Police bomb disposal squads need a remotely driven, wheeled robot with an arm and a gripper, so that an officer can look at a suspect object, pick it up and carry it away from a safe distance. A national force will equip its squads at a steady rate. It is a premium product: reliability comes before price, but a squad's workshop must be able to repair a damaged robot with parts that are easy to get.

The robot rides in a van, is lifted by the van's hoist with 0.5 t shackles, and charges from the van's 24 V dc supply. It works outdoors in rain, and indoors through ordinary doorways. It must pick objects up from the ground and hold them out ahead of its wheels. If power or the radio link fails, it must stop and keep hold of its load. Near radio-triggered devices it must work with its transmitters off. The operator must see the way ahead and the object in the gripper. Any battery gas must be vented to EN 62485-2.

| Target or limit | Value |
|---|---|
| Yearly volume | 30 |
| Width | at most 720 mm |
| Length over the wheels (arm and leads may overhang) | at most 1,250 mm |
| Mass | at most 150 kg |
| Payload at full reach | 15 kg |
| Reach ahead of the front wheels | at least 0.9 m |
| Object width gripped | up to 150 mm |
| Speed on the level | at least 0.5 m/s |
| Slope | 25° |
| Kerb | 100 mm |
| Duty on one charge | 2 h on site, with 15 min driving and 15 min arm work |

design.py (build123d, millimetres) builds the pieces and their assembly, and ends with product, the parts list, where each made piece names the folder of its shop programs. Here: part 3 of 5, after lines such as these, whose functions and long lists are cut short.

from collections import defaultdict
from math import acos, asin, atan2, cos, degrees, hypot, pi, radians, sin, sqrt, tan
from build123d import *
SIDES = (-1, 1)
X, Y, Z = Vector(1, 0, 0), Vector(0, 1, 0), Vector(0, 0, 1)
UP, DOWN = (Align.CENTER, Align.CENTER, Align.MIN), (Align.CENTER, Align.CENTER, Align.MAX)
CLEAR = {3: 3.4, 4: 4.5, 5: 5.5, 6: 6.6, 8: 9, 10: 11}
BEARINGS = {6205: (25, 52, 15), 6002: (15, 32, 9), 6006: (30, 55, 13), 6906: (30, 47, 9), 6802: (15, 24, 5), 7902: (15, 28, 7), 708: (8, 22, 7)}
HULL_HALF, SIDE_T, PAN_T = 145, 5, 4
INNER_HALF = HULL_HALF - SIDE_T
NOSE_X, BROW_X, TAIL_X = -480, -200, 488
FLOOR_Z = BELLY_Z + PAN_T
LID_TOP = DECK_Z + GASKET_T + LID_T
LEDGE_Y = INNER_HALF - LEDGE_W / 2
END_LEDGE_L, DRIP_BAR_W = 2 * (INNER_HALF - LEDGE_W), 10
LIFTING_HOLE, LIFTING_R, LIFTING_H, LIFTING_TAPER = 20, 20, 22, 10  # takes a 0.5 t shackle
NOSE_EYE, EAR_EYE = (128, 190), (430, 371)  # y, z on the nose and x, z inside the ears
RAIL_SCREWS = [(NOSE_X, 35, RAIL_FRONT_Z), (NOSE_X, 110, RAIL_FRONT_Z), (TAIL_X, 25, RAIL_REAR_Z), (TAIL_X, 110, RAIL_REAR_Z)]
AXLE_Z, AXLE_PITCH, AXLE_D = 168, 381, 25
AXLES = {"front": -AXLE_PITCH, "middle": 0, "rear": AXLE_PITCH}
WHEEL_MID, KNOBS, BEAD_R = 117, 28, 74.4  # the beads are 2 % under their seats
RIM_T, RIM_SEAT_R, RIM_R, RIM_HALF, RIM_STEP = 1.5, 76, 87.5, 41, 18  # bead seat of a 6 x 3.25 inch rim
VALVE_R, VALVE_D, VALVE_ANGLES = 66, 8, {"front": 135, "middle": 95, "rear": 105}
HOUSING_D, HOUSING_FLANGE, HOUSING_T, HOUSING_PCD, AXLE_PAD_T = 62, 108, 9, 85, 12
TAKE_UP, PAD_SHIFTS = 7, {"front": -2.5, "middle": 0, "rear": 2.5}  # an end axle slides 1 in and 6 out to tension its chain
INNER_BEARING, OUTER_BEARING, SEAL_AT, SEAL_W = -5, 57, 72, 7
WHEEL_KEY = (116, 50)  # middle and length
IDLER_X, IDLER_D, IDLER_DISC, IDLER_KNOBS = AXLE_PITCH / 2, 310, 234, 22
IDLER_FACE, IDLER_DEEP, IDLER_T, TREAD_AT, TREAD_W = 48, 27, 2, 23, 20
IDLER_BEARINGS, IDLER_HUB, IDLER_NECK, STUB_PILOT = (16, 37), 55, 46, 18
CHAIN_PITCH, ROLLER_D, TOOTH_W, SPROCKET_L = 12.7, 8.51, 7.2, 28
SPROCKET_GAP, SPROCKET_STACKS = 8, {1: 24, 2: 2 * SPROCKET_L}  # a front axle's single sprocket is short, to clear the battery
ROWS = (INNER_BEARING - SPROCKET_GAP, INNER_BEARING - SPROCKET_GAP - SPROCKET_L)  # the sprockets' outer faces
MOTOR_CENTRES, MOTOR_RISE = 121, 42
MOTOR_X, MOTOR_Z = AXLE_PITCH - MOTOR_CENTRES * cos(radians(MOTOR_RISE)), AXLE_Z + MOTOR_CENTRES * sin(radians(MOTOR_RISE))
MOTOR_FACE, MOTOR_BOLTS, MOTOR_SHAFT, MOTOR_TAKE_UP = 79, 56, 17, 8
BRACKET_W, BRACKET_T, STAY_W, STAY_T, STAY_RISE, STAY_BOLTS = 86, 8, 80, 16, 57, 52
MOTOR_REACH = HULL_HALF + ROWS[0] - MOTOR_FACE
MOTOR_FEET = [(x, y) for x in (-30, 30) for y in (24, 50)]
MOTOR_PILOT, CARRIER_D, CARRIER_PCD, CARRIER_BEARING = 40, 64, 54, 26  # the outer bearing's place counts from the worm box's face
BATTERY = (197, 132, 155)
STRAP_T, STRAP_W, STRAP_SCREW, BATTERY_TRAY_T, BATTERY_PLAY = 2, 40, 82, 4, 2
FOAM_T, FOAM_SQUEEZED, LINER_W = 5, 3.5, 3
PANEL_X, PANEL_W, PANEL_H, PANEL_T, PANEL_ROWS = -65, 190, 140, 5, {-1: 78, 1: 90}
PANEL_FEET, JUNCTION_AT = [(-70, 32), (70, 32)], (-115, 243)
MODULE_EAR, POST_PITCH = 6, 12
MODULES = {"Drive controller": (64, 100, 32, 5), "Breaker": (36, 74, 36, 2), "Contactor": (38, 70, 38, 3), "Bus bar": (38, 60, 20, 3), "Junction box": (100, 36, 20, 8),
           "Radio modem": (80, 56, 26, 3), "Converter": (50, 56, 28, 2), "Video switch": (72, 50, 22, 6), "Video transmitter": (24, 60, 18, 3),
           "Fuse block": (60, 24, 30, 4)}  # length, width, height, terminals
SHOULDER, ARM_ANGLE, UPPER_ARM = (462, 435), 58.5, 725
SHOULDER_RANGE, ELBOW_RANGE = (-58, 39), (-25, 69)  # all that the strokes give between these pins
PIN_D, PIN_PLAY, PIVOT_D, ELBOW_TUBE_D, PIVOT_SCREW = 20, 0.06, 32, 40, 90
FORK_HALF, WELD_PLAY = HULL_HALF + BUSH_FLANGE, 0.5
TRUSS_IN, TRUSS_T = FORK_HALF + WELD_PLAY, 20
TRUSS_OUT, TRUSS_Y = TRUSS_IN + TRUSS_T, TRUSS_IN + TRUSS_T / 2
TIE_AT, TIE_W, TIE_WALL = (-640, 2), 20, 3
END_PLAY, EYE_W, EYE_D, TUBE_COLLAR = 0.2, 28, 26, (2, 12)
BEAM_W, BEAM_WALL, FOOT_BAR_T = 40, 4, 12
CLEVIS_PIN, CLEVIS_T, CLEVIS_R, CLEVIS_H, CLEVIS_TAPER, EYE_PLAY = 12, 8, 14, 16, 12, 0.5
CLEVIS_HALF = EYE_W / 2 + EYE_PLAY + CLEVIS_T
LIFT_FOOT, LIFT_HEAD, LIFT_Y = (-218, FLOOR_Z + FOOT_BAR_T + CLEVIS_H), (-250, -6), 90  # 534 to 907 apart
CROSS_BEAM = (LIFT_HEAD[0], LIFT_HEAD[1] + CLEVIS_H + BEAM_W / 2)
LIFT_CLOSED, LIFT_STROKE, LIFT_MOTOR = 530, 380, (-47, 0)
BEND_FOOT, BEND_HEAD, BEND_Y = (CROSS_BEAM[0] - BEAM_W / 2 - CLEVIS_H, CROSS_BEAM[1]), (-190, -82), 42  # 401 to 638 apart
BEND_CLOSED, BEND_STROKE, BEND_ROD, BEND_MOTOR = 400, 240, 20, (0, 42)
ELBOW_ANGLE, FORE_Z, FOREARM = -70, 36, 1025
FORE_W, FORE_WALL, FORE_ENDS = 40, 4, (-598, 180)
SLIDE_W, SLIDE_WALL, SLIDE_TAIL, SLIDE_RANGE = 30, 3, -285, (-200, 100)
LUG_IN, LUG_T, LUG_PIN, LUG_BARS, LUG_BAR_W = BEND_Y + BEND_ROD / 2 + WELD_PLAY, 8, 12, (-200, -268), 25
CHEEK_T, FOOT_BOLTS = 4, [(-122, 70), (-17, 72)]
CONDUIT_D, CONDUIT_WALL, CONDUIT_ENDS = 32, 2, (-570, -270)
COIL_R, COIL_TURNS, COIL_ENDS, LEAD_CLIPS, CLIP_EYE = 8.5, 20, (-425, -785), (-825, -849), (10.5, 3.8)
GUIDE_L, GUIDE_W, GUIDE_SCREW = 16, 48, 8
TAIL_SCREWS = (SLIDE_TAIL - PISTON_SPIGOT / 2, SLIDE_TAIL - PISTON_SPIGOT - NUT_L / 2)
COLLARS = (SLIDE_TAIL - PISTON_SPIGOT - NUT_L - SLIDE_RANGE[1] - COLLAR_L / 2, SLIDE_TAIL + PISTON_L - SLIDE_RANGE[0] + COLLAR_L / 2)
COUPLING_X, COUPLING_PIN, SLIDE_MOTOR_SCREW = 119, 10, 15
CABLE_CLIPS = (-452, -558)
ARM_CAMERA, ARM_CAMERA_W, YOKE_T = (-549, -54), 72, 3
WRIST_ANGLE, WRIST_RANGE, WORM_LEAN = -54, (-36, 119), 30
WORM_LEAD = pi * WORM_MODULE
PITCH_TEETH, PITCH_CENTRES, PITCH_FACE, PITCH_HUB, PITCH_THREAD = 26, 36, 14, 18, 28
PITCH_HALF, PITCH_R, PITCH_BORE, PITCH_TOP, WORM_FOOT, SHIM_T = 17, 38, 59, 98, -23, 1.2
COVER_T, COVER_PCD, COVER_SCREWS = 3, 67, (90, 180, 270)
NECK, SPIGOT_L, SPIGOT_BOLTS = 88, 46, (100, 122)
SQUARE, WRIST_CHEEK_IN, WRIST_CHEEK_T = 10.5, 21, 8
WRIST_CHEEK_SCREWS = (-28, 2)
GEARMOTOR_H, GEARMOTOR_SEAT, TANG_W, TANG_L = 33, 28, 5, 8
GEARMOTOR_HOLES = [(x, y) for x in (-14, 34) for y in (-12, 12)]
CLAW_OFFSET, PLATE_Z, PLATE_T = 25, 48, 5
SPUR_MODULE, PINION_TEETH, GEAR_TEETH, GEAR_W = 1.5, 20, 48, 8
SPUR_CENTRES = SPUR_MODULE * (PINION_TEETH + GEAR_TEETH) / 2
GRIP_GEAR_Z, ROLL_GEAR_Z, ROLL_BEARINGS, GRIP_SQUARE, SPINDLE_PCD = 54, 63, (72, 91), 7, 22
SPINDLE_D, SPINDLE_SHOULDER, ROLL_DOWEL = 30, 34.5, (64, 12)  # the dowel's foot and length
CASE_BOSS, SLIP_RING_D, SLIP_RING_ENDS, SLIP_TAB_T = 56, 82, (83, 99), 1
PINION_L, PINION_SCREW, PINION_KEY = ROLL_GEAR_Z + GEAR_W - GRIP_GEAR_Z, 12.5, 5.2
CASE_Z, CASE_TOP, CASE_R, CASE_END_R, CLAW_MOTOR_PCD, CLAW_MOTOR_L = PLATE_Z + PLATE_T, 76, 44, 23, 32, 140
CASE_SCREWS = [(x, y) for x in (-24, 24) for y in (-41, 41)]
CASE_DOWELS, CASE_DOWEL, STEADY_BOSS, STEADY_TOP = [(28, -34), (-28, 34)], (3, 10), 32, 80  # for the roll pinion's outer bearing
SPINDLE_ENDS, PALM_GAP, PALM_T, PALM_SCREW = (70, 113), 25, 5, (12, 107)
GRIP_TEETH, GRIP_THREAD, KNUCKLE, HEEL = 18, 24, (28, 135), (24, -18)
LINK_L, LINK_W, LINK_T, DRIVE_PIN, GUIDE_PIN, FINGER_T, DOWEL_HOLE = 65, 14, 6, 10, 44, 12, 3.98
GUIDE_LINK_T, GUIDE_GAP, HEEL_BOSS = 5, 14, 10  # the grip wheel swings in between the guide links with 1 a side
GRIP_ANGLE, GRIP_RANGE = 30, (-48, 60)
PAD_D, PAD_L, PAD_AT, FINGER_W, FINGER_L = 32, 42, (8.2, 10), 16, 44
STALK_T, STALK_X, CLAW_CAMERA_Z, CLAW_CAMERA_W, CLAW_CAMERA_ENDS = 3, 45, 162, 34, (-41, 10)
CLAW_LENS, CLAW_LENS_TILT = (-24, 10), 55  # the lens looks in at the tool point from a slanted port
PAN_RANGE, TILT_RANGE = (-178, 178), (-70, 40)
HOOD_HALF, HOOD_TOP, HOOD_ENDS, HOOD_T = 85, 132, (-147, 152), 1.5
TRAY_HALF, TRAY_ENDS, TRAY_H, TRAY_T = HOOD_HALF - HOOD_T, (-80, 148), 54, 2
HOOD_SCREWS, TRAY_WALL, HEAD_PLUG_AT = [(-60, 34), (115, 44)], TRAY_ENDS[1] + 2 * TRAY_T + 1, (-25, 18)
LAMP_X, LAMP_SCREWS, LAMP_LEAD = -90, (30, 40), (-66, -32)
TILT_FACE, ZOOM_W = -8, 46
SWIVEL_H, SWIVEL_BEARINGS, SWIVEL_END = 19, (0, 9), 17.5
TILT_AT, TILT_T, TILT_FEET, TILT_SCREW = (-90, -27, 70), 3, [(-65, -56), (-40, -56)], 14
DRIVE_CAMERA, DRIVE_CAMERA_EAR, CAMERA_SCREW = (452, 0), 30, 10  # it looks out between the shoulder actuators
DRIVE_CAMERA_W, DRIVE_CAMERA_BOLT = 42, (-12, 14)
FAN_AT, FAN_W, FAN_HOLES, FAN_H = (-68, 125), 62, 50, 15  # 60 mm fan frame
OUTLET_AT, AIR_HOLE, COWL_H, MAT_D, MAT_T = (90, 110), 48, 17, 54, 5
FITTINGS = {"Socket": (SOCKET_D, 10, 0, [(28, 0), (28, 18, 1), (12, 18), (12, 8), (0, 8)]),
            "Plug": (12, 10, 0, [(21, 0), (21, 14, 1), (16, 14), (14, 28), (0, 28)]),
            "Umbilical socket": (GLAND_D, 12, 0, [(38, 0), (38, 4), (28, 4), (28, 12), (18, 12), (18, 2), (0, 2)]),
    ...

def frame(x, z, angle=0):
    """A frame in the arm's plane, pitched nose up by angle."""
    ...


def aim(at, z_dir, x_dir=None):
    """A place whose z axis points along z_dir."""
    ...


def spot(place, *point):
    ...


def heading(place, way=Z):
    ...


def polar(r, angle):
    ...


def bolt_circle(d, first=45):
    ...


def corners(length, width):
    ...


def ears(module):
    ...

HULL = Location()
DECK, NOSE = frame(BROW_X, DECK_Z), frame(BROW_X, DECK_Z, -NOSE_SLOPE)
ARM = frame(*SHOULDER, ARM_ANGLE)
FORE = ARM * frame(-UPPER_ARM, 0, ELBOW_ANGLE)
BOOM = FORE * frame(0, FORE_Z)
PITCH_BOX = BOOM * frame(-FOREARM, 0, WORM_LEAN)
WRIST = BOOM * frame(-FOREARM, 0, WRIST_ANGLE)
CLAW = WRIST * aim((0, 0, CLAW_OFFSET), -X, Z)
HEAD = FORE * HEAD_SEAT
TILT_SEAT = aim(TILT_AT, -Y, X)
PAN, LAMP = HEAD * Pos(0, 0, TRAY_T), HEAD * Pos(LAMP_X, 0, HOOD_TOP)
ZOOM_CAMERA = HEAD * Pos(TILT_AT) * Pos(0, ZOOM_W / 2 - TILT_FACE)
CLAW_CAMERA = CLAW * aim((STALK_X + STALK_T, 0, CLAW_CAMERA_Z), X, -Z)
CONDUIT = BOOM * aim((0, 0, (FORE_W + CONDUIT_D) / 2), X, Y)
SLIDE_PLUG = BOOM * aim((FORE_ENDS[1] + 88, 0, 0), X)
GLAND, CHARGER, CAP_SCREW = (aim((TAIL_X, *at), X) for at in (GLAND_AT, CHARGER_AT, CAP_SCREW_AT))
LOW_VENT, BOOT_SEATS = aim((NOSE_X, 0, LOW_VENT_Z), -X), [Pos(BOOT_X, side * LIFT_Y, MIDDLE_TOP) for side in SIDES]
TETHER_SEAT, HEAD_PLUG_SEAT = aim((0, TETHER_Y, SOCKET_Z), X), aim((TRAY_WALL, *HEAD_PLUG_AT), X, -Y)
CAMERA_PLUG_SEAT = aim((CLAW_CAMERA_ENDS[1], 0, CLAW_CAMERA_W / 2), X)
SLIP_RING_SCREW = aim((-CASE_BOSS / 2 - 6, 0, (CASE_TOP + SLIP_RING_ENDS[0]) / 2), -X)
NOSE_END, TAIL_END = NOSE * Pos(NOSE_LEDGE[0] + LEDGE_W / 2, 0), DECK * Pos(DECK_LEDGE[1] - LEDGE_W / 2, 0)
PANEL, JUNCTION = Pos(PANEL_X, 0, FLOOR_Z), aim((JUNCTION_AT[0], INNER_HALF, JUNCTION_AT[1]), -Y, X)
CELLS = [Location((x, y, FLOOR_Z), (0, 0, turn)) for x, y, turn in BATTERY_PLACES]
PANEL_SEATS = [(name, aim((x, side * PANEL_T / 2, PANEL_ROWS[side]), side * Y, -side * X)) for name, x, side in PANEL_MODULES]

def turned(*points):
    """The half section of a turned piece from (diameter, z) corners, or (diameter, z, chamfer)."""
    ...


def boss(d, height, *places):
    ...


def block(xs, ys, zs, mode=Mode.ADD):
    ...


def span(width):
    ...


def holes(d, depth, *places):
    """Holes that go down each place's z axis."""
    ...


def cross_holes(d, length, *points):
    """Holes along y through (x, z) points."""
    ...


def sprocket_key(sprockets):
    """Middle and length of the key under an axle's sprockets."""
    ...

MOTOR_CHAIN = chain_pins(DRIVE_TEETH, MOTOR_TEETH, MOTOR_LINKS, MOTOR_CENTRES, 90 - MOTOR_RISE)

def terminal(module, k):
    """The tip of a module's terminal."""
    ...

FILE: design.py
def make_module(name):
    length, width, height, count = MODULES[name]
    with BuildPart() as module:
        Box(length, width, height, align=UP)
        chamfer(module.edges().group_by(Axis.Z)[-1], 2)
        block(span(length + 4 * MODULE_EAR), span(width / 2), (0, 2))
        holes(CLEAR[4], 2, *[(x, y, 2) for x, y in ears(name)])
        boss(7, 5, *[terminal(name, k) * Pos(0, 0, -5) for k in range(count)])
    return module.part


def camera_body(xs, width, zs, lens, snout):
    """A camera's case, looking toward -x."""
    block(xs, span(width), zs)
    fillet(edges().filter_by(Axis.X), width / 10)
    boss(lens, snout, aim((xs[0], 0, sum(zs) / 2), -X))
    holes(lens - 6, 3, aim((xs[0] - snout, 0, sum(zs) / 2), -X))


def make_drive_camera():
    """Its foot stands on the bridge; its case reaches forward, below the swing of the white box."""
    with BuildPart() as camera:
        camera_body((-110, -20), 36, (-4, 32), 24, 30)
        block((-30, 26), span(DRIVE_CAMERA_W), (0, 46))
        block(span(28), span(2 * DRIVE_CAMERA_EAR + 12), (0, 3))
        cross_holes(6, DRIVE_CAMERA_W, DRIVE_CAMERA_BOLT)
        holes(CLEAR[4], 3, *[(0, side * DRIVE_CAMERA_EAR, 3) for side in SIDES])
    return camera.part


def make_arm_camera():
    with BuildPart() as camera:
        camera_body((-18, 108), ARM_CAMERA_W, (-32, 40), 50, 10)
        holes(8, 12, *[aim((0, side * ARM_CAMERA_W / 2, 0), side * Y) for side in SIDES])
    return camera.part


def make_claw_camera():
    """A wedge camera: its case lies along the claw, toward -x, and its lens looks down past its foot."""
    port = frame(*CLAW_LENS, -CLAW_LENS_TILT) * aim((0, 0, 0), -X, Z)
    with BuildPart() as camera:
        block(CLAW_CAMERA_ENDS, span(CLAW_CAMERA_W), (0, CLAW_CAMERA_W))
        fillet(camera.edges().filter_by(Axis.X), CLAW_CAMERA_W / 10)
        with Locations(port):
            Box(2 * CLAW_CAMERA_W, 2 * CLAW_CAMERA_W, CLAW_CAMERA_W, align=UP, mode=Mode.SUBTRACT)
        boss(22, 2, port)
        holes(17, 1, port * Pos(0, 0, 2))
        holes(3, 6, *[(0, side * CAMERA_SCREW, 6) for side in SIDES])
        holes(*FITTINGS["Camera plug"][:2], CAMERA_PLUG_SEAT)
    return camera.part


def make_slip_ring_sleeve():
    """A set screw in its collar holds it on the gear case's boss."""
    low, high = SLIP_RING_ENDS
    with BuildPart() as sleeve:
        revolve(turned((CASE_BOSS + 0.1, CASE_TOP, 0.5), (CASE_BOSS + 12, CASE_TOP), (CASE_BOSS + 12, low - END_PLAY), (CASE_BOSS + 6, low - END_PLAY),
                       (CASE_BOSS + 6, high), (CASE_BOSS + 0.1, high)), Axis.Z)
        holes(4, 7, SLIP_RING_SCREW)
    return sleeve.part


def make_slip_ring():
    """Its tab lies under the screws of a palm plate, which turn it."""
    (low, high), palm, (y, z) = SLIP_RING_ENDS, -PALM_GAP / 2 - PALM_T, PALM_SCREW
    with BuildPart() as ring:
        revolve(turned((CASE_BOSS + 6.2, low), (SLIP_RING_D, low, 1), (SLIP_RING_D, high, 1), (CASE_BOSS + 6.2, high)), Axis.Z)
        block((3 - SLIP_RING_D / 2, -CASE_BOSS / 2 - 4), span(16), (high, high + 2))
        block((3 - SLIP_RING_D / 2, palm), span(16), (high + 2, high + 2 + SLIP_TAB_T))
        block((palm - SLIP_TAB_T, palm), span(2 * y + 12), (high + 2, z + 6))
        holes(CLEAR[5], SLIP_TAB_T, *[aim((palm, side * y, z), X) for side in SIDES])
    return ring.part


def make_zoom_camera():
    with BuildPart() as camera:
        camera_body((-28, 38), ZOOM_W, span(50), 40, 14)
        holes(3, 7, *[aim((side * TILT_SCREW, -ZOOM_W / 2, 0), -Y) for side in SIDES])
    return camera.part


def make_lamp():
    with BuildPart() as lamp:
        block((-32, 35), span(80), (0, 56))
        fillet(lamp.edges().filter_by(Axis.X), 5)
        holes(4, 9, *[(x, y, 9) for x, y in corners(*LAMP_SCREWS)])
    return lamp.part


def make_lamp_lens():
    with BuildPart() as lens:
        block((-46, -32), span(74), (3, 54))
        fillet(lens.edges().group_by(Axis.X)[0], 12)
    return lens.part


def make_fan():
    with BuildPart() as fan:
        with BuildSketch():
            RectangleRounded(FAN_W, FAN_W, 5)
        extrude(amount=FAN_H)
        with BuildSketch():  # the guard's rings and spokes
            for r in (27, 21, 15):
                Circle(r)
                Circle(r - 4, mode=Mode.SUBTRACT)
            Rectangle(60, 3, mode=Mode.SUBTRACT)
            Rectangle(3, 60, mode=Mode.SUBTRACT)
        extrude(amount=FAN_H, mode=Mode.SUBTRACT)
        holes(CLEAR[4], FAN_H, *[(x, y, FAN_H) for x, y in corners(FAN_HOLES, FAN_HOLES)])
    return fan.part


def make_rain_cowl():
    """Holds a filter mat on the wall. Its one mouth, on +x, faces downward."""
    with BuildPart() as cowl:
        with BuildSketch():
            RectangleRounded(FAN_W, FAN_W, 5)
        extrude(amount=COWL_H)
        revolve(turned((0, COWL_H), (MAT_D, COWL_H), (MAT_D - 14, COWL_H + 3), (0, COWL_H + 3)), Axis.Z)
        holes(MAT_D, FOAM_SQUEEZED, (0, 0, FOAM_SQUEEZED))
        holes(AIR_HOLE, COWL_H - 1.5, (0, 0, COWL_H - 1.5))
        block((0, FAN_W), span(38), (MAT_T, COWL_H - 1.5), Mode.SUBTRACT)
        holes(CLEAR[4], COWL_H, *[(x, y, COWL_H) for x, y in corners(FAN_HOLES, FAN_HOLES)])
    return cowl.part


def make_fitting(name):
    """A round panel fitting: its thread passes the panel below z = 0."""
    thread, length, bore, head = FITTINGS[name]
    with BuildPart() as fitting:
        revolve(turned((bore, -length), (thread, -length), (thread, 0), *head), Axis.Z)
        if name == "Key switch":
            block(span(20), span(2.5), (14, 38))
        if name == "Hull vent":  # four windows under its cap
            for sizes in ((48, 18), (18, 48)):
                block(*map(span, sizes), (9, 19), Mode.SUBTRACT)
        if name == "Head plug":  # angled, with its lead toward +x
            block(span(22), span(22), (5, 25))
            boss(16, 26, aim((0, 0, 15), X))
    return fitting.part


# ---------------------------------------------------------------- where each copy goes, and when

places, bodies = defaultdict(list), defaultdict(list)
joins, joints, loops, couples, drives, stops, tyres = [], [], [], [], [], [], []
NAMES = {-1: "left", 1: "right"}

class Bench:
    """The steps that put the robot together, or a group that is built aside."""

    def __init__(self, name):
        self.name, self.steps = name, []

    def step(self, copies, way, path=None, **how):
        if self.steps and "in_place" not in how:
            how.update({"path": path} if path else {"from": way, "travel": 125})
        self.steps.append({"put": copies, **how})

    def fit(self, piece, body, *spots, way=None, to=None, path=None, **how):
        """Puts copies in, each along its own z axis unless told otherwise; to is (copy, kind of join)."""
        by_way = defaultdict(list)
        for place in spots:
            by_way[tuple(round(v, 6) for v in way or heading(place))].append(name := new_copy(piece, body, place))
            if to:
                joins.append([name, *to])
        for along, copies in by_way.items():
            self.step(copies, along, path, **how)
        return name

    def unit(self, *parts, way=None):
        """Puts in the (piece, body, place) parts of a bought unit together."""
        copies = [new_copy(*part) for part in parts]
        self.step(copies, way or heading(parts[0][2]))
        return copies

    def bearing(self, size, place, housing, shaft_body, side):
        """Presses a bearing into its housing from that side, and returns its inner ring."""
        outer, inner = self.unit((f"Bearing {size} outer", body_of(housing), place), (f"Bearing {size} inner", shaft_body, place), way=side * heading(place))
        joins.append([outer, housing, "press"])
        return inner

    def journal_bearing(self, size, place, shaft, housing_body, side):
        """Presses a bearing onto its shaft from that side, and returns its outer ring."""
        inner, outer = self.unit((f"Bearing {size} inner", body_of(shaft), place), (f"Bearing {size} outer", housing_body, place), way=side * heading(place))
        joins.append([inner, shaft, "press"])
        return outer

    def screw_on(self, washer, t, screw, body, *spots):
        self.fit(washer, body, *spots)
        self.fit(screw, body, *[place * Pos(0, 0, t) for place in spots])

    def fitting(self, piece, body, t, *spots, path=None):
        """A round fitting through a panel of thickness t, with its nut, which may come along a path."""
        name = self.fit(piece, body, *spots)
        self.fit(f"Panel nut M{FITTINGS[piece][0]}", body, *[behind(place, t) for place in spots], path=path)
        return name

    def take(self, group, way=Z, path=None):
        first = not self.steps
        self.steps.append({"group": group.name, "steps": group.steps})
        self.step(["@" + group.name], way, path)
        if first:
            self.steps[-1] = {"put": ["@" + group.name]}


def new_copy(piece, body, place):
    places[piece].append(place)
    bodies[body].append(f"{piece}-{len(places[piece])}")
    return bodies[body][-1]


def body_of(copy):
    return next(body for body, copies in bodies.items() if copy in copies)


def join(kind, copy, *others):
    joins.extend([copy, other, kind] for other in others)


def behind(place, depth):
    return place * Location((0, 0, -depth), (180, 0, 0))


def across(place, at, y=0, side=1):
    """A place on a cross pin at (x, z) of a link, pointing to that side."""
    return place * aim((at[0], side * y, at[1]), side * Y, X)


def hinge(name, on, place, limits=None, moves=None, kind="hinge"):
    joints.append({"name": name, "type": kind, "on": on, "moves": moves or name, "at": place.position, "axis": heading(place), **({"range": limits} if limits else {})})


def couple(follows, drive, between, **how):
    couples.append({"follows": follows, "drive": drive, "between": between, **how})


def drive(joint, by, rated, peak, speed, **more):
    drives.append({"joint": joint, "by": by, "rated": rated, "peak": peak, "speed": speed, "brake": True, **more})


def end_screws(bench, body, link, at, grip):
    bench.screw_on("Washer M10x28", 4, "Hex screw M10x20", body, *[across(link, at, grip + WELD_PLAY, side) for side in SIDES])


def clevises(bench, body, pin, y, base):
    """Welds two forks on a base, at +-y along a pin's axis."""
    bench.fit("Hull lug" if body == "hull" else "Clevis lug", body, *[pin * Pos(0, side * y + k * (CLEVIS_HALF - CLEVIS_T / 2)) for side in SIDES for k in SIDES], to=(base, "weld"))


def clevis_pins(robot, body, link, at, y, head):
    """Pins a pair of eyes in their forks; head is 1 where the pins' heads lie outboard, -1 where inboard."""
    for side in SIDES:
        place, away = across(link, at, head * y, head * side), heading(link) * (400 if body == "hull" else -60)
        robot.fit("Clevis pin", body, place, path=[55 * heading(place), away])
        robot.fit("Circlip 12", body, behind(place, CLEVIS_HALF + END_PLAY), path=[-5.5 * heading(place), away])


def weld_hull(robot):
    """TIG fillets throughout."""
    pan = robot.fit("Hull pan", "hull", HULL)
    robot.fit("Clinch nut M5", "hull", *[behind(aim((x, side * y, z), X * x), PAN_T) for x, y, z in RAIL_SCREWS for side in SIDES], to=(pan, "press"))
    robot.fit("Clinch nut M6", "hull", *[behind(cell * Pos(0, side * STRAP_SCREW), PAN_T) for cell in CELLS for side in SIDES], to=(pan, "press"))
    bar = robot.fit("Foot bar", "hull", Pos(LIFT_FOOT[0], 0, FLOOR_Z + FOOT_BAR_T), to=(pan, "weld"))
    clevises(robot, "hull", frame(*LIFT_FOOT), LIFT_Y, bar)
    for side in SIDES:
        wall = robot.fit("Hull side", "hull", Pos(0, side * (HULL_HALF - SIDE_T / 2)), way=side * Y, to=(pan, "weld"))
        join("weld", bar, wall)
        robot.fit("Motor stay", "hull", Location((MOTOR_X, 0, MOTOR_Z + STAY_RISE), (0, 0, 90 - 90 * side)), to=(wall, "weld"))
        robot.fit("Deck ledge", "hull", DECK * Pos(0, side * LEDGE_Y), path=[-side * 60 * Y, -60 * X, 200 * Z], to=(wall, "weld"))
        robot.fit("Axle pad", "hull", *[across(HULL, (x + PAD_SHIFTS[axle], AXLE_Z), HULL_HALF, side) for axle, x in AXLES.items()], to=(wall, "weld"))
        robot.fit("Nose ledge", "hull", NOSE * Pos(0, side * LEDGE_Y), to=(wall, "weld"))
        robot.fit("Lifting eye", "hull", aim((NOSE_X - LIFTING_H, side * NOSE_EYE[0], NOSE_EYE[1]), -X, Z), to=(pan, "weld"))
    join("weld", robot.fit("Front ledge", "hull", NOSE_END * Rot(0, 0, 90), way=Z), "Nose ledge-1", "Nose ledge-2")
    for piece, place in (("Tail ledge", TAIL_END), ("Drip bar", Pos(TAIL_X - PAN_T - DRIP_BAR_W / 2, 0, LID_TOP + DRIP_BAR_W))):  # the rear lid tucks in between them
        robot.fit(piece, "hull", place, path=[-60 * X, 200 * Z], to=(pan, "weld"))
    for n, side in enumerate(SIDES, 1):
        robot.fit("Lifting eye", "hull", aim((EAR_EYE[0], side * (INNER_HALF - LIFTING_H), EAR_EYE[1]), -side * Y, Z), to=(f"Hull side-{n}", "weld"))
    join("weld", robot.fit("Pivot tube", "hull", across(HULL, SHOULDER) * Rot(0, 0, 180)), "Hull side-1", "Hull side-2")


def build_wheel(robot, side, axle):
    """An axle in its housing, its sprockets inside the hull and its wheel. Returns the sprockets, outer row first."""
    body, hub = f"{NAMES[side]} {axle} wheel", aim((AXLES[axle], side * HULL_HALF, AXLE_Z), side * Y, Z)
    sprockets = {"front": ["Front sprocket"], "middle": ["Axle sprocket"] * 2, "rear": ["Drive sprocket", "Axle sprocket"]}[axle]
    bench = Bench(f"{NAMES[side]} {axle} axle")
    housing = bench.fit("Bearing housing", "hull", hub)
    inner = bench.bearing(6205, hub * Pos(0, 0, INNER_BEARING), housing, body, -1)
    shaft = bench.fit("Front axle" if axle == "front" else "Axle", body, hub)
    join("press", shaft, inner, bench.bearing(6205, hub * Pos(0, 0, OUTER_BEARING), housing, body, 1))
    bench.fit("Seal sleeve", body, hub * Pos(0, 0, SEAL_AT), to=(shaft, "press"))
    bench.fit("Lip seal", "hull", hub * Pos(0, 0, SEAL_AT), to=(housing, "press"))
    robot.take(bench, side * Y)
    robot.screw_on("Washer M8", 1.6, "Cap screw M8x25", "hull", *[Pos(PAD_SHIFTS[axle], 0) * hub * Pos(x, y, AXLE_PAD_T + HOUSING_T) for x, y in bolt_circle(HOUSING_PCD)])

    inward = [-side * 80 * Y, 400 * Z]
    robot.fit("Sprocket spacer", body, hub * Pos(0, 0, INNER_BEARING - SPROCKET_GAP / 2), path=inward)
    for middle, length in (WHEEL_KEY, sprocket_key(len(sprockets))):
        robot.fit(f"Key 8x7x{length}", body, hub * aim((AXLE_D / 2 - 4, 0, middle), X, Z), path=[8 * Z, *inward] if middle < 0 else None)
    fitted = [robot.fit(piece, body, behind(hub, -row), path=inward) for piece, row in zip(sprockets, ROWS)]
    robot.fit("Circlip 25", body, behind(hub, SPROCKET_STACKS[len(sprockets)] - ROWS[0]), path=inward)

    bench, middle = Bench(body), hub * Location((0, 0, WHEEL_MID), (0, 0, -side * VALVE_ANGLES[axle]))
    nave = bench.fit("Wheel hub", body, hub)
    rims = [bench.fit(piece, body, place, to=(nave, "weld")) for piece, place in (("Outer rim", middle), ("Inner rim", behind(middle, 0)))]
    join("weld", *rims)  # seam welded, airtight
    join("weld", bench.fit("Hub flange", body, behind(middle, RIM_T)), nave, rims[1])
    bench.fit("Valve", body, middle * Pos(VALVE_R, 0, RIM_STEP), to=(rims[0], "press"), path=[-side * 28 * Y, 120 * heading(middle, X)])
    tyres.append([body, bench.fit("Tyre", body, hub * Pos(0, 0, WHEEL_MID), in_place="opened")])  # levered over the flanges
    join("press", tyres[-1][1], *rims)
    hinge(body, "hull", aim(hub.position, Y))
    return fitted, bench, hub


def idler_hubs():
    return [(f"{NAMES[side]} {end} idler", aim((x, side * HULL_HALF, AXLE_Z), side * Y, Z)) for side in SIDES for end, x in (("front", -IDLER_X), ("rear", IDLER_X))]


def build_idler(robot, body, hub, stub):
    bench = Bench(body)
    nave = bench.fit("Idler hub", body, hub)
    disc = bench.fit("Idler disc", body, behind(hub, -IDLER_FACE), way=heading(hub), to=(nave, "weld"))
    join("weld", bench.fit("Idler back", body, behind(hub, IDLER_DEEP - IDLER_FACE - IDLER_T)), nave, disc)
    bench.fit("Idler tread", body, hub * Pos(0, 0, TREAD_AT), to=(disc, "glue"))
    join("press", stub, *[bench.bearing(6002, hub * Pos(0, 0, z), nave, "hull", side) for z, side in zip(IDLER_BEARINGS, SIDES)])
    robot.take(bench, heading(hub))
    robot.fit("Circlip 15", "hull", hub * Pos(0, 0, IDLER_BEARINGS[1] + BEARINGS[6002][2]))
    hinge(body, "hull", aim(hub.position, Y))


def build_bank(robot, side, sprockets):
    """A side's motor and its three chains: motor to rear axle, rear to middle, middle to front."""
    name, face = NAMES[side], aim((MOTOR_X, side * MOTOR_FACE, MOTOR_Z), side * Y, X)
    rows = [side * (HULL_HALF + row - TOOTH_W / 2) for row in ROWS]
    run = aim((AXLE_PITCH, rows[0], AXLE_Z), Y, (MOTOR_X - AXLE_PITCH, 0, MOTOR_Z - AXLE_Z))
    output = aim(face.position, side * Y, heading(run, max(MOTOR_CHAIN, key=lambda pin: pin.X) - MOTOR_CENTRES * X))
    bench, body, foot = Bench(f"{name} drive"), f"{name} motor", Location((MOTOR_X, 0, FLOOR_Z), (0, 0, 90 - 90 * side))
    bracket = bench.fit("Motor bracket", "hull", foot)
    bench.fit("Clinch nut M6", "hull", *[foot * Pos(x, y, BRACKET_T) for x, y in MOTOR_FEET], to=(bracket, "press"))
    carrier = bench.fit("Bearing carrier", "hull", face)
    bench.fit("Countersunk screw M4x16", "hull", *[behind(face * Pos(p), 0) for p in bolt_circle(CARRIER_PCD, 0)])
    motor = bench.unit(("Drive motor", "hull", face), ("Drive motor shaft", body, output), way=-side * Y)
    bench.fit("Button screw M8x20", "hull", *[face * Pos(x, y, BRACKET_T) for x, y in corners(MOTOR_BOLTS, MOTOR_BOLTS)])
    bench.fit("Key 5x5x20", body, output * aim((MOTOR_SHAFT / 2 - 3, 0, MOTOR_REACH - SPROCKET_L / 2), X, Z), path=[heading(output, 5 * X), side * 60 * Y])
    nose = Bench(f"{name} motor sprocket")
    pinion = nose.fit("Motor sprocket", body, behind(output, -MOTOR_REACH))
    join("glue", nose.journal_bearing(6006, face * Pos(0, 0, CARRIER_BEARING), pinion, "hull", -1), carrier)  # retaining compound, which sets with the shaft running free
    bench.take(nose, side * Y)
    bench.screw_on("Washer M6x25", 1.5, "Button screw M6x12", body, output * Pos(0, 0, MOTOR_REACH))
    robot.take(bench, path=[5 * Z, -side * 13 * Y, -230 * X, -side * 20 * Y, 400 * Z])
    robot.fit("Button screw M6x16", "hull", *[behind(foot * Pos(p), PAN_T) for p in MOTOR_FEET])
    robot.screw_on("Washer M8", 1.6, "Hex screw M8x25", "hull", *[across(HULL, (MOTOR_X + x, MOTOR_Z + STAY_RISE), -MOTOR_FACE, -side) for x in span(STAY_BOLTS)])
    hinge(body, "hull", aim(face.position, Y))

    front, middle, rear = (f"{name} {axle} wheel" for axle in AXLES)
    couple(body, rear, [pinion, sprockets["rear"][0]], belt=robot.fit("Motor chain", "hull", run, in_place="opened"))
    for wheel, leader, row, pair in ((middle, rear, 1, ("middle", "rear")), (front, middle, 0, ("front", "middle"))):
        chain = robot.fit("Axle chain", "hull", aim((AXLES[pair[0]], rows[row], AXLE_Z), -Y, X), in_place="opened")
        couple(wheel, leader, [sprockets[axle][row] for axle in pair], belt=chain)
    drive(rear, motor, 70, 160, 216)  # 34 N m and 75 rpm at the worm box, times 25 / 12: 0.63 m/s


def build_power(robot):
    bench = Bench("power panel")
    panel = bench.fit("Power panel", "hull", PANEL)
    bench.fit("Clinch nut M6", "hull", *[PANEL * Pos(x, y, PANEL_T) for x, y in PANEL_FEET], to=(panel, "press"))
    for name, seat in PANEL_SEATS:
        bench.fit(name, "hull", PANEL * seat)
        bench.fit("Button screw M4x6", "hull", *[PANEL * seat * Pos(x, y, 2) for x, y in ears(name)])
    robot.take(bench)
    robot.fit("Button screw M6x16", "hull", *[behind(PANEL * Pos(p), PAN_T) for p in PANEL_FEET])
    for cell in CELLS:
        battery = robot.fit("Battery", "hull", cell)
        robot.fit("Battery pad", "hull", cell * Pos(0, 0, BATTERY[2]), to=(battery, "glue"))
        robot.fit("Battery strap", "hull", cell * Pos(0, 0, BATTERY_TRAY_T))
        robot.fit("Button screw M6x16", "hull", *[cell * Pos(0, side * STRAP_SCREW, BATTERY_TRAY_T + STRAP_T) for side in SIDES], path=[400 * Z])


def build_vehicle(robot):
    weld_hull(robot)
    robot.fitting("Gland", "hull", PAN_T, GLAND)
    robot.fitting("Charging socket", "hull", PAN_T, CHARGER)
    robot.fit("Button screw M4x6", "hull", CAP_SCREW)
    robot.fitting("Hull vent", "hull", PAN_T, LOW_VENT)
    for cell in CELLS:
        tray = robot.fit("Battery tray", "hull", cell, path=[400 * Z])
        robot.fit("Tray liner", "hull", cell, path=[400 * Z], to=(tray, "glue"))
    robot.fit("Junction box", "hull", JUNCTION, path=[-60 * Y, 200 * Z])
    robot.fit("Button screw M4x6", "hull", *[JUNCTION * Pos(x, y, 2) for x, y in ears("Junction box")])
    banks = {side: {axle: build_wheel(robot, side, axle) for axle in AXLES} for side in SIDES}
    for _, hub in idler_hubs():
        robot.fit("Idler stub", "hull", hub)
        robot.screw_on("Washer M10x28", 4, "Hex screw M10x20", "hull", behind(hub, SIDE_T))
    for side, bank in banks.items():
        build_bank(robot, side, {axle: built[0] for axle, built in bank.items()})
    build_power(robot)
    return [built[1:] for bank in banks.values() for built in bank.values()]


def actuator_pair(robot, name, on, foot, moves, head, y, closed, stroke):
    """Two actuators side by side between the pins foot and head. Returns the first one's case and rod."""
    line, units = head.position - foot.position, []
    for side in SIDES:
        case, rod = f"{NAMES[side]} {name.lower()} actuator", f"{NAMES[side]} {name.lower()} rod"
        place = aim(foot.position + side * y * Y, line, Y.cross(line) * (side if name == "Elbow" else 1))
        way = line.normalized() if name == "Shoulder" else -heading(ARM)
        units.append(robot.unit((f"{name} actuator", case, place), (f"{name} rod", rod, place * Pos(0, 0, line.length)), way=way))
        hinge(case, on, aim(place.position, Y))
        hinge(rod, case, place, (closed - line.length, closed + stroke - line.length), kind="slide")
        loops.append({"between": [rod, moves], "at": place.position + line, "axis": Y})
    return units[0]


def pivot_pin(robot, body, link, at):
    """A pin that a set screw keeps from turning in its tube, so that the bushes take the wear."""
    robot.fit("Cross pin", body, across(link, at), path=[(2 * TRUSS_OUT + 20) * Y])
    end_screws(robot, body, link, at, TRUSS_OUT)
    tube, screw, d = ("Pivot tube", "Set screw M6x6", PIVOT_D) if body == "hull" else ("Elbow tube", "Set screw M6x10", ELBOW_TUBE_D)
    robot.fit(screw, body, places[tube][0] * aim(((d - PIN_PLAY) / 2, 0, PIVOT_SCREW), X))


def build_upper_arm(robot):
    body, bench = "upper arm", Bench("upper arm")
    trusses = [bench.fit("Truss", body, ARM * Pos(0, -TRUSS_Y))]
    ties = [bench.fit(piece, body, ARM * frame(*at), way=Y, to=(trusses[0], "weld")) for piece, at in (("Arm tie", TIE_AT), ("Cross beam", CROSS_BEAM))]
    clevises(bench, body, ARM * frame(*LIFT_HEAD, 180), LIFT_Y, ties[-1])
    clevises(bench, body, ARM * frame(*BEND_FOOT, -90), BEND_Y, ties[-1])
    trusses.append(bench.fit("Truss", body, ARM * Pos(0, TRUSS_Y), way=Y))
    join("weld", trusses[1], *ties)
    for side, truss in zip(SIDES, trusses):
        bench.fit("Pivot bush", body, *[across(ARM, (x, 0), -TRUSS_IN, -side) for x in (0, -UPPER_ARM)], to=(truss, "press"))
    lift = actuator_pair(robot, "Shoulder", "hull", across(HULL, LIFT_FOOT), body, across(ARM, LIFT_HEAD), LIFT_Y, LIFT_CLOSED, LIFT_STROKE)
    clevis_pins(robot, "hull", HULL, LIFT_FOOT, LIFT_Y, -1)
    close_deck(robot)
    robot.take(bench, heading(ARM))
    pivot_pin(robot, "hull", HULL, SHOULDER)
    clevis_pins(robot, body, ARM, LIFT_HEAD, LIFT_Y, -1)
    hinge("shoulder", "hull", across(HULL, SHOULDER), SHOULDER_RANGE, body)
    drive("shoulder", lift, 725, 1250, 5)  # 2 x 2500 N on a lever of 145 with the arm level and 250 at most


def build_slide(forearm):
    body, bench, axis = "slide", Bench("slide"), BOOM * aim((0, 0, 0), X, -Z)

    def pinned(piece, x, *pins):
        name = bench.fit(piece, "lead screw", axis * Pos(0, 0, x), way=heading(axis) * (1 if x > SLIDE_TAIL else -1))
        bench.fit("Spring pin", "lead screw", *[axis * aim((0, -10, at), Y) for at in pins], to=(name, "press"))
        return name

    screw, nut = bench.unit(("Lead screw", "lead screw", axis), ("Lead nut", body, axis * Pos(0, 0, TAIL_SCREWS[1])))
    out = pinned("Stop collar", COLLARS[0], COLLARS[0])
    bench.fit("Slide tube", body, BOOM, way=-heading(axis))
    guide = bench.fit("Tail guide", body, axis * Pos(0, 0, SLIDE_TAIL))
    bench.fit("Countersunk screw M4x8", body, *[across(BOOM, (x, 0), SLIDE_W / 2, side) for x in TAIL_SCREWS for side in SIDES])
    home = pinned("Stop collar", COLLARS[1], COLLARS[1])
    sleeve = pinned("Coupling", COUPLING_X, COUPLING_X - COUPLING_PIN)
    tail = BOOM * Pos(FORE_ENDS[1], 0)
    motor = bench.unit(("Slide motor", "forearm", tail), ("Slide motor shaft", "lead screw", axis), ("Slide motor plug", "forearm", SLIDE_PLUG), way=heading(axis))
    bench.fit("Spring pin", "lead screw", axis * aim((0, -10, COUPLING_X + COUPLING_PIN), Y), to=(sleeve, "press"))
    forearm.take(bench, heading(axis))
    forearm.fit("Button screw M5x12", "forearm", *[tail * aim((-SLIDE_MOTOR_SCREW, 0, side * FORE_W / 2), side * Z) for side in SIDES])
    forearm.fit("Front guide", "forearm", axis * Pos(0, 0, FORE_ENDS[0]), way=-heading(axis))
    forearm.fit("Button screw M4x8", "forearm", *[across(BOOM, (FORE_ENDS[0] + GUIDE_SCREW, 0), GUIDE_W / 2, side) for side in SIDES])
    hinge("extend", "forearm", behind(axis, 0), SLIDE_RANGE, body, "slide")
    hinge("lead screw", "forearm", axis)
    couple("lead screw", "extend", [screw, nut], ratio=360 / 3, unit=True)
    stops.extend([{"joint": "extend", "at": SLIDE_RANGE[0], "between": [guide, home]}, {"joint": "extend", "at": SLIDE_RANGE[1], "between": [nut, out]}])
    drive("extend", motor[:2], 950, 1500, 20)  # 1.4 N m and 400 rpm on Tr12x3 at 33 %


def build_forearm(robot):
    body, bench = "forearm", Bench("forearm")
    tube = bench.fit("Forearm tube", body, BOOM)
    bars = [bench.fit("Lug bar", body, BOOM * frame(x, -(FORE_W + LUG_BAR_W) / 2), way=-heading(FORE), to=(tube, "weld")) for x in LUG_BARS]
    pivot = bench.fit("Elbow tube", body, across(FORE, (0, 0)) * Rot(0, 0, -90), way=-heading(FORE), to=(tube, "weld"))
    for side in SIDES:
        join("weld", bench.fit("Forearm cheek", body, FORE * Pos(0, side * (FORE_W + CHEEK_T) / 2), path=[side * HULL_HALF * Y]), tube, pivot)
        join("weld", bench.fit("Elbow lug", body, FORE * Pos(0, side * (LUG_IN + LUG_T / 2)), way=side * Y), *bars)
    bench.fit("Camera yoke", body, FORE, way=-heading(FORE), to=(tube, "weld"))
    bench.fit("Conduit", body, CONDUIT * Pos(0, 0, sum(CONDUIT_ENDS) / 2), way=heading(FORE), to=(tube, "weld"))
    build_slide(bench)
    bench.fit("Cable clip", body, *[across(BOOM, (x, 0), FORE_W / 2, -1) for x in CABLE_CLIPS], to=(tube, "glue"))
    bench.fit("Arm camera", body, FORE * frame(*ARM_CAMERA), way=-heading(FORE))
    bench.screw_on("Washer M8x24", 2, "Hex screw M8x16", body, *[across(FORE, ARM_CAMERA, ARM_CAMERA_W / 2 + YOKE_T, side) for side in SIDES])
    robot.take(bench, heading(FORE))
    pivot_pin(robot, body, FORE, (0, 0))

    bend = actuator_pair(robot, "Elbow", "upper arm", across(ARM, BEND_FOOT), body, across(FORE, BEND_HEAD), BEND_Y, BEND_CLOSED, BEND_STROKE)
    clevis_pins(robot, "upper arm", ARM, BEND_FOOT, BEND_Y, 1)
    robot.fit("Lug spacer", body, across(FORE, BEND_HEAD), way=-heading(FORE))
    robot.fit("Lug pin", body, across(FORE, BEND_HEAD))
    robot.screw_on("Washer M6x18", 1.6, "Button screw M6x12", body, *[across(FORE, BEND_HEAD, LUG_IN + LUG_T + WELD_PLAY, side) for side in SIDES])
    hinge("elbow", "upper arm", across(FORE, (0, 0)), ELBOW_RANGE, body)
    drive("elbow", bend, 345, 700, 4)  # 2 x 3500 N on a lever of 50 when straight; on levers over 100 the processor holds the measured current to 700 N m


def gearmotor(bench, piece, body, place, shaft_body, shaft_place):
    motor = bench.unit((piece, body, place), (f"{piece} shaft", shaft_body, shaft_place))
    bench.fit("Cap screw M4x35", body, *[place * Pos(x, y, GEARMOTOR_SEAT) for x, y in GEARMOTOR_HOLES])
    return motor


def build_wrist(robot):
    bench, axis = Bench("wrist"), across(WRIST, (0, 0))
    worm_at = PITCH_BOX * Location((PITCH_CENTRES, 0, 0), (0, 0, 180 + PITCH_TEETH * (WRIST_ANGLE - WORM_LEAN)))
    housing = bench.fit("Pitch housing", "slide", PITCH_BOX)
    bench.fit("Bearing shim", "slide", worm_at * Pos(0, 0, WORM_FOOT - SHIM_T))  # sets the worm's end play
    foot = bench.bearing(708, worm_at * Pos(0, 0, WORM_FOOT), housing, "pitch worm", 1)
    rotor = Bench("pitch shaft")
    shaft = rotor.fit("Pitch shaft", "wrist", axis)
    rotor.fit("Key 5x5x16", "wrist", *[axis * aim((side * 4.5, 0, 0), side * X, Z) for side in SIDES])
    wheel = rotor.fit("Pitch wheel", "wrist", axis)
    bench.take(rotor, Y)
    worm = bench.fit("Pitch worm", "pitch worm", worm_at, lead=WORM_LEAD, at=worm_at.position)
    join("press", worm, foot, bench.bearing(7902, worm_at * Pos(0, 0, PITCH_TOP - BEARINGS[7902][2]), housing, "pitch worm", 1))
    motor = gearmotor(bench, "Pitch motor", "slide", PITCH_BOX * Pos(PITCH_CENTRES, 0, PITCH_TOP), "pitch worm", worm_at * Pos(0, 0, PITCH_TOP))
    for side in SIDES:
        cap, seat = Bench(f"{NAMES[side]} pitch cover"), across(PITCH_BOX, (0, 0), 0, side)
        cover = cap.fit("Pitch cover", "slide", seat)
        join("press", shaft, cap.bearing(6002, seat * Pos(0, 0, PITCH_HUB / 2), cover, "wrist", -1))
        bench.take(cap, side * Y)
        bench.fit("Countersunk screw M3x10", "slide", *[seat * Pos(*polar(COVER_PCD / 2, angle), PITCH_HALF + COVER_T) for angle in COVER_SCREWS])
        bench.fit("Wrist cheek", "wrist", CLAW * Pos(0, side * (WRIST_CHEEK_IN + WRIST_CHEEK_T / 2)), way=side * Y)
        bench.screw_on("Washer M5x15", 1.2, "Button screw M5x12", "wrist", across(WRIST, (0, 0), WRIST_CHEEK_IN + WRIST_CHEEK_T, side))
    robot.take(bench, heading(FORE, -X))
    robot.fit("Cap screw M6x40", "slide", *[across(BOOM, (x - FOREARM, 0), SLIDE_W / 2, -1) for x in SPIGOT_BOLTS])
    robot.fit("Lock nut M6", "slide", *[across(BOOM, (x - FOREARM, 0), SLIDE_W / 2) for x in SPIGOT_BOLTS])
    clips = [BOOM * Pos(x, 0, SLIDE_W / 2) for x in LEAD_CLIPS]  # they anchor the coiled lead
    robot.fit("Cap screw M6x40", "slide", *[behind(clip, SLIDE_W) for clip in clips])
    robot.fit("P-clip", "slide", *clips, path=[heading(BOOM, 11 * Z), 100 * Y])
    robot.fit("Lock nut M6", "slide", *[clip * Pos(0, 0, 1.6) for clip in clips], path=[heading(BOOM, 9 * Z), -100 * Y])
    hinge("wrist", "slide", axis, WRIST_RANGE)
    hinge("pitch worm", "slide", worm_at)
    couple("pitch worm", "wrist", [worm, wheel], ratio=PITCH_TEETH)
    drive("wrist", motor, 52, 76, 10)  # 4.5 N m and 45 rpm through 26 : 1 at 45 %


def build_finger(robot, side):
    """A worm wheel pinned between two drive links, two guide links beside them, and the finger that they keep parallel."""
    name, slant = NAMES[side], Vector(0, side * sin(radians(GRIP_ANGLE)), cos(radians(GRIP_ANGLE)))
    knuckle, heel = Vector(0, side * KNUCKLE[0], KNUCKLE[1]), Vector(0, side * HEEL[0], HEEL[1])
    layers = {"Drive link": (FINGER_T + LINK_T) / 2, "Guide link": (GUIDE_GAP + GUIDE_LINK_T) / 2}
    cores = []
    for body, root, link, core, pin in ((f"{name} drive link", knuckle, "Drive link", "Grip wheel", DRIVE_PIN), (f"{name} guide link", knuckle + heel, "Guide link", "Link spacer", GUIDE_PIN)):
        bench, place = Bench(body), CLAW * aim(root, X, slant)
        parts = [bench.fit(core, body, place * Pos(0 if core == "Grip wheel" else pin, 0))]
        parts += [bench.fit(link, body, place * Pos(0, 0, k * layers[link]), way=k * heading(place)) for k in SIDES]
        join("press", bench.fit("Link dowel", body, place * Pos(pin, 0, -FINGER_T / 2 - LINK_T)), *parts)
        robot.take(bench, side * Y)
        robot.fit("Shoulder screw 6x30", "claw", CLAW * aim(root + side * (PALM_GAP / 2 + PALM_T) * X, side * X))
        robot.fit("Jam nut M5", "claw", CLAW * aim(root - side * (PALM_GAP / 2 + PALM_T) * X, -side * X))
        hinge("grip" if body == "right drive link" else body, "claw", CLAW * aim(root, -side * X), GRIP_RANGE if body == "right drive link" else None, body)
        cores.append(parts[0])
    body, tip = f"{name} finger", knuckle + LINK_L * slant
    bench, place = Bench(body), CLAW * aim(tip, side * X, side * Y)
    finger = bench.fit("Finger", body, place)
    bench.fit("Finger pad", body, place * aim((*PAD_AT, 0), Y, X), to=(finger, "glue"))
    robot.take(bench, heading(CLAW))
    for at in (tip, tip + heel):
        robot.fit("Shoulder screw 6x25", body, CLAW * aim(at + PALM_GAP / 2 * X, X))
        robot.fit("Lock nut M5", body, CLAW * aim(at - PALM_GAP / 2 * X, -X))
    hinge(body, f"{name} drive link", place)
    loops.append({"between": [body, f"{name} guide link"], "at": spot(CLAW, *(tip + heel)), "axis": heading(place)})
    return cores[0]


def build_claw(robot):
    worm_turn = 90 + GRIP_TEETH * (90 / GRIP_TEETH - 90 - GRIP_ANGLE)
    worm_at, spur = CLAW * Rot(0, 0, worm_turn), GEAR_TEETH / PINION_TEETH
    bench, motors, pinions = Bench("claw motors"), {}, {}
    plate = bench.fit("Motor plate", "wrist", CLAW)
    bench.fit("Case dowel", "wrist", *[CLAW * Pos(x, y, PLATE_Z) for x, y in CASE_DOWELS], to=(plate, "press"))
    for side, name, turn in ((-1, "roll", 0), (1, "grip", (90 - worm_turn) * spur)):
        seat, body = CLAW * Pos(0, side * SPUR_CENTRES, PLATE_Z), f"{name} pinion"
        shaft = seat * Rot(0, 0, (turn + 180 / PINION_TEETH) % (360 / PINION_TEETH))
        pinion = shaft * Pos(0, 0, GRIP_GEAR_Z - PLATE_Z) if name == "grip" else behind(shaft, PLATE_Z - GRIP_GEAR_Z - PINION_L)
        motors[name] = bench.unit((f"{name.title()} motor", "wrist", seat), (f"{name.title()} motor shaft", body, shaft), way=-heading(CLAW))
        bench.fit("Countersunk screw M4x12", "wrist", *[seat * Pos(x, y, PLATE_T) for x, y in bolt_circle(CLAW_MOTOR_PCD)])
        if name == "roll":  # its outer bearing slides into the gear case
            nose = Bench(body)
            pinions[name] = nose.fit("Roll pinion", body, pinion)
            nose.journal_bearing(6802, seat * Pos(0, 0, ROLL_BEARINGS[0] - PLATE_Z), pinions[name], "wrist", 1)
            bench.take(nose, heading(CLAW))
        else:
            pinions[name] = bench.fit("Pinion", body, pinion, way=heading(CLAW))
        bench.fit("Set screw M4x6", body, pinion * aim((PINION_KEY + 6, 0, PINION_SCREW), X))
        hinge(body, "wrist", seat)
    robot.take(bench, heading(CLAW))
    robot.fit("Countersunk screw M4x16", "wrist", *[CLAW * Pos(x, side * (WRIST_CHEEK_IN + WRIST_CHEEK_T / 2), CASE_Z) for x in WRIST_CHEEK_SCREWS for side in SIDES])

    bench = Bench("gear case")
    case = bench.fit("Gear case", "wrist", CLAW)
    rings = [bench.bearing(6906, CLAW * Pos(0, 0, z), case, "claw", side) for z, side in zip(ROLL_BEARINGS, SIDES)]
    spindle = bench.fit("Roll spindle", "claw", CLAW)
    join("press", spindle, *rings)
    roll_gear = bench.fit("Roll gear", "claw", CLAW, way=-heading(CLAW))
    bench.fit("Countersunk screw M4x16", "claw", *[CLAW * aim((x, y, ROLL_GEAR_Z), -Z) for x, y in bolt_circle(SPINDLE_PCD)])
    for x in span(SPINDLE_PCD):  # the dowels carry the torque
        join("press", bench.fit("Roll dowel", "claw", CLAW * Pos(x, 0, ROLL_DOWEL[0]), way=-heading(CLAW)), roll_gear, spindle)
    bench.fit("Worm bush", "claw", behind(CLAW, -ROLL_GEAR_Z), to=(roll_gear, "press"))
    bench.fit("Worm bush", "claw", CLAW * Pos(0, 0, SPINDLE_ENDS[1]), to=(spindle, "press"))
    worm = bench.fit("Grip worm", "grip worm", worm_at * Pos(0, 0, KNUCKLE[1]))
    grip_gear = bench.fit("Grip gear", "grip worm", worm_at * Pos(0, 0, GRIP_GEAR_Z), way=-heading(CLAW))
    bench.screw_on("Washer M4x12", 1.6, "Button screw M4x12", "grip worm", behind(CLAW, -GRIP_GEAR_Z))
    robot.take(bench, heading(CLAW))
    robot.fit("Cap screw M4x25", "wrist", *[CLAW * Pos(x, y, CASE_TOP - 3) for x, y in CASE_SCREWS])
    robot.unit(("Slip ring sleeve", "wrist", CLAW), ("Slip ring", "claw", CLAW))
    robot.fit("Set screw M4x6", "wrist", CLAW * SLIP_RING_SCREW)

    for side in SIDES:
        robot.fit("Palm plate", "claw", CLAW * Rot(0, 0, 90 - 90 * side))
    bench = Bench("claw camera")
    bench.fit("Camera stalk", "claw", CLAW)
    camera = bench.fit("Claw camera", "claw", CLAW_CAMERA)
    bench.fit("Camera plug", "claw", CLAW_CAMERA * CAMERA_PLUG_SEAT, to=(camera, "press"))
    bench.fit("Button screw M3x8", "claw", *[behind(CLAW_CAMERA * Pos(0, side * CAMERA_SCREW), STALK_T) for side in SIDES])
    robot.take(bench, heading(CLAW, X))
    for side, under in zip(SIDES, (SLIP_TAB_T, STALK_T)):
        robot.fit("Button screw M5x16", "claw", *[CLAW * aim((side * (PALM_GAP / 2 + PALM_T + under), k * PALM_SCREW[0], PALM_SCREW[1]), side * X) for k in SIDES])
    left, right = [build_finger(robot, side) for side in SIDES]

    hinge("claw roll", "wrist", CLAW, (-180, 180), "claw")
    hinge("grip worm", "claw", CLAW)
    couple("roll pinion", "claw roll", [pinions["roll"], roll_gear], ratio=-spur)
    couple("grip worm", "grip", [worm, right], ratio=-GRIP_TEETH)
    couple("left drive link", "grip worm", [left, worm], ratio=-1 / GRIP_TEETH)
    couple("grip pinion", "grip worm", [pinions["grip"], grip_gear], ratio=-spur)  # a differential: it turns -2.4 x (worm + roll)
    drive("claw roll", motors["roll"], 22, 34, 50)
    drive("grip", motors["grip"], 40, 58, 15, **{"with": "claw roll"})  # 2.7 N m x 2.4 x 18 at 35 %: 310 N a finger


def swivel_housing(bench, place, turns):
    housing = bench.fit("Swivel housing", "head", place)
    return [bench.bearing(6802, place * Pos(0, 0, z), housing, turns, side) for z, side in zip(SWIVEL_BEARINGS, SIDES)]

def swivel_motor(bench, place, turns):
    bench.fit("Circlip 15", turns, place * Pos(0, 0, SWIVEL_BEARINGS[1] + BEARINGS[6802][2]))
    return gearmotor(bench, "Head motor", "head", place * Pos(0, 0, SWIVEL_H), turns, place * Pos(0, 0, SWIVEL_H))


def build_head(robot):
    tilt, eye, seat = Bench("tilt unit"), Bench("zoom camera"), HEAD * TILT_SEAT
    eye.fit("Zoom camera", "camera", ZOOM_CAMERA)
    spindle = eye.fit("Tilt spindle", "camera", seat)
    eye.fit("Countersunk screw M3x10", "camera", *[seat * Pos(side * TILT_SCREW, 0, -TILT_T - 1) for side in SIDES])
    join("press", spindle, *swivel_housing(tilt, seat, "camera"))
    bracket = tilt.fit("Tilt bracket", "head", HEAD, way=Y)
    tilt.fit("Clinch nut M4", "head", *[HEAD * Pos(x, y, TRAY_T + TILT_T) for x, y in TILT_FEET], to=(bracket, "press"))
    tilt.fit("Countersunk screw M4x12", "head", *[behind(seat * Pos(p), TILT_T) for p in GEARMOTOR_HOLES])
    tilt.take(eye, Y)
    drive("tilt", swivel_motor(tilt, seat, "camera"), 3.5, 6, 20)

    bench = Bench("camera head")
    rings = swivel_housing(bench, PAN, "forearm")
    tray = bench.fit("Head tray", "head", HEAD, way=-heading(HEAD))
    bench.fit("Button screw M4x12", "head", *[behind(HEAD * Pos(p), 0) for p in GEARMOTOR_HOLES])
    bench.fit("Clinch nut M4", "head", *[across(HEAD, at, TRAY_T - TRAY_HALF, side) for at in HOOD_SCREWS for side in SIDES], to=(tray, "press"))
    bench.fitting("Head plug", "head", TRAY_T, HEAD * HEAD_PLUG_SEAT, path=[heading(HEAD, -30 * X), heading(HEAD, 125 * Z)])
    post = bench.fit("Pan post", "forearm", PAN, way=-heading(HEAD))
    join("press", post, *rings)
    bench.fit("Camera foot", "forearm", FORE, way=-heading(HEAD), to=(post, "press"))
    drive("pan", swivel_motor(bench, PAN, "forearm"), 3.5, 6, 20)
    bench.take(tilt, heading(HEAD))
    bench.fit("Button screw M4x8", "head", *[behind(HEAD * Pos(p), 0) for p in TILT_FEET])
    robot.take(bench, heading(FORE))
    robot.screw_on("Washer M8", 1.6, "Hex screw M8x16", "forearm", *[across(FORE, at, FORE_W / 2 + CHEEK_T, side) for at in FOOT_BOLTS for side in SIDES])

    bench = Bench("hood")
    bench.fit("Hood", "head", HEAD)
    join("glue", *bench.unit(("Lamp", "head", LAMP), ("Lamp lens", "head", LAMP)))
    bench.fit("Button screw M4x8", "head", *[behind(LAMP * Pos(p), HOOD_T) for p in corners(*LAMP_SCREWS)])
    robot.take(bench, heading(HEAD))
    robot.fit("Button screw M4x8", "head", *[across(HEAD, at, HOOD_HALF, side) for at in HOOD_SCREWS for side in SIDES])
    hinge("pan", "forearm", HEAD, PAN_RANGE, "head")
    hinge("tilt", "head", behind(seat, 0), TILT_RANGE, "camera")
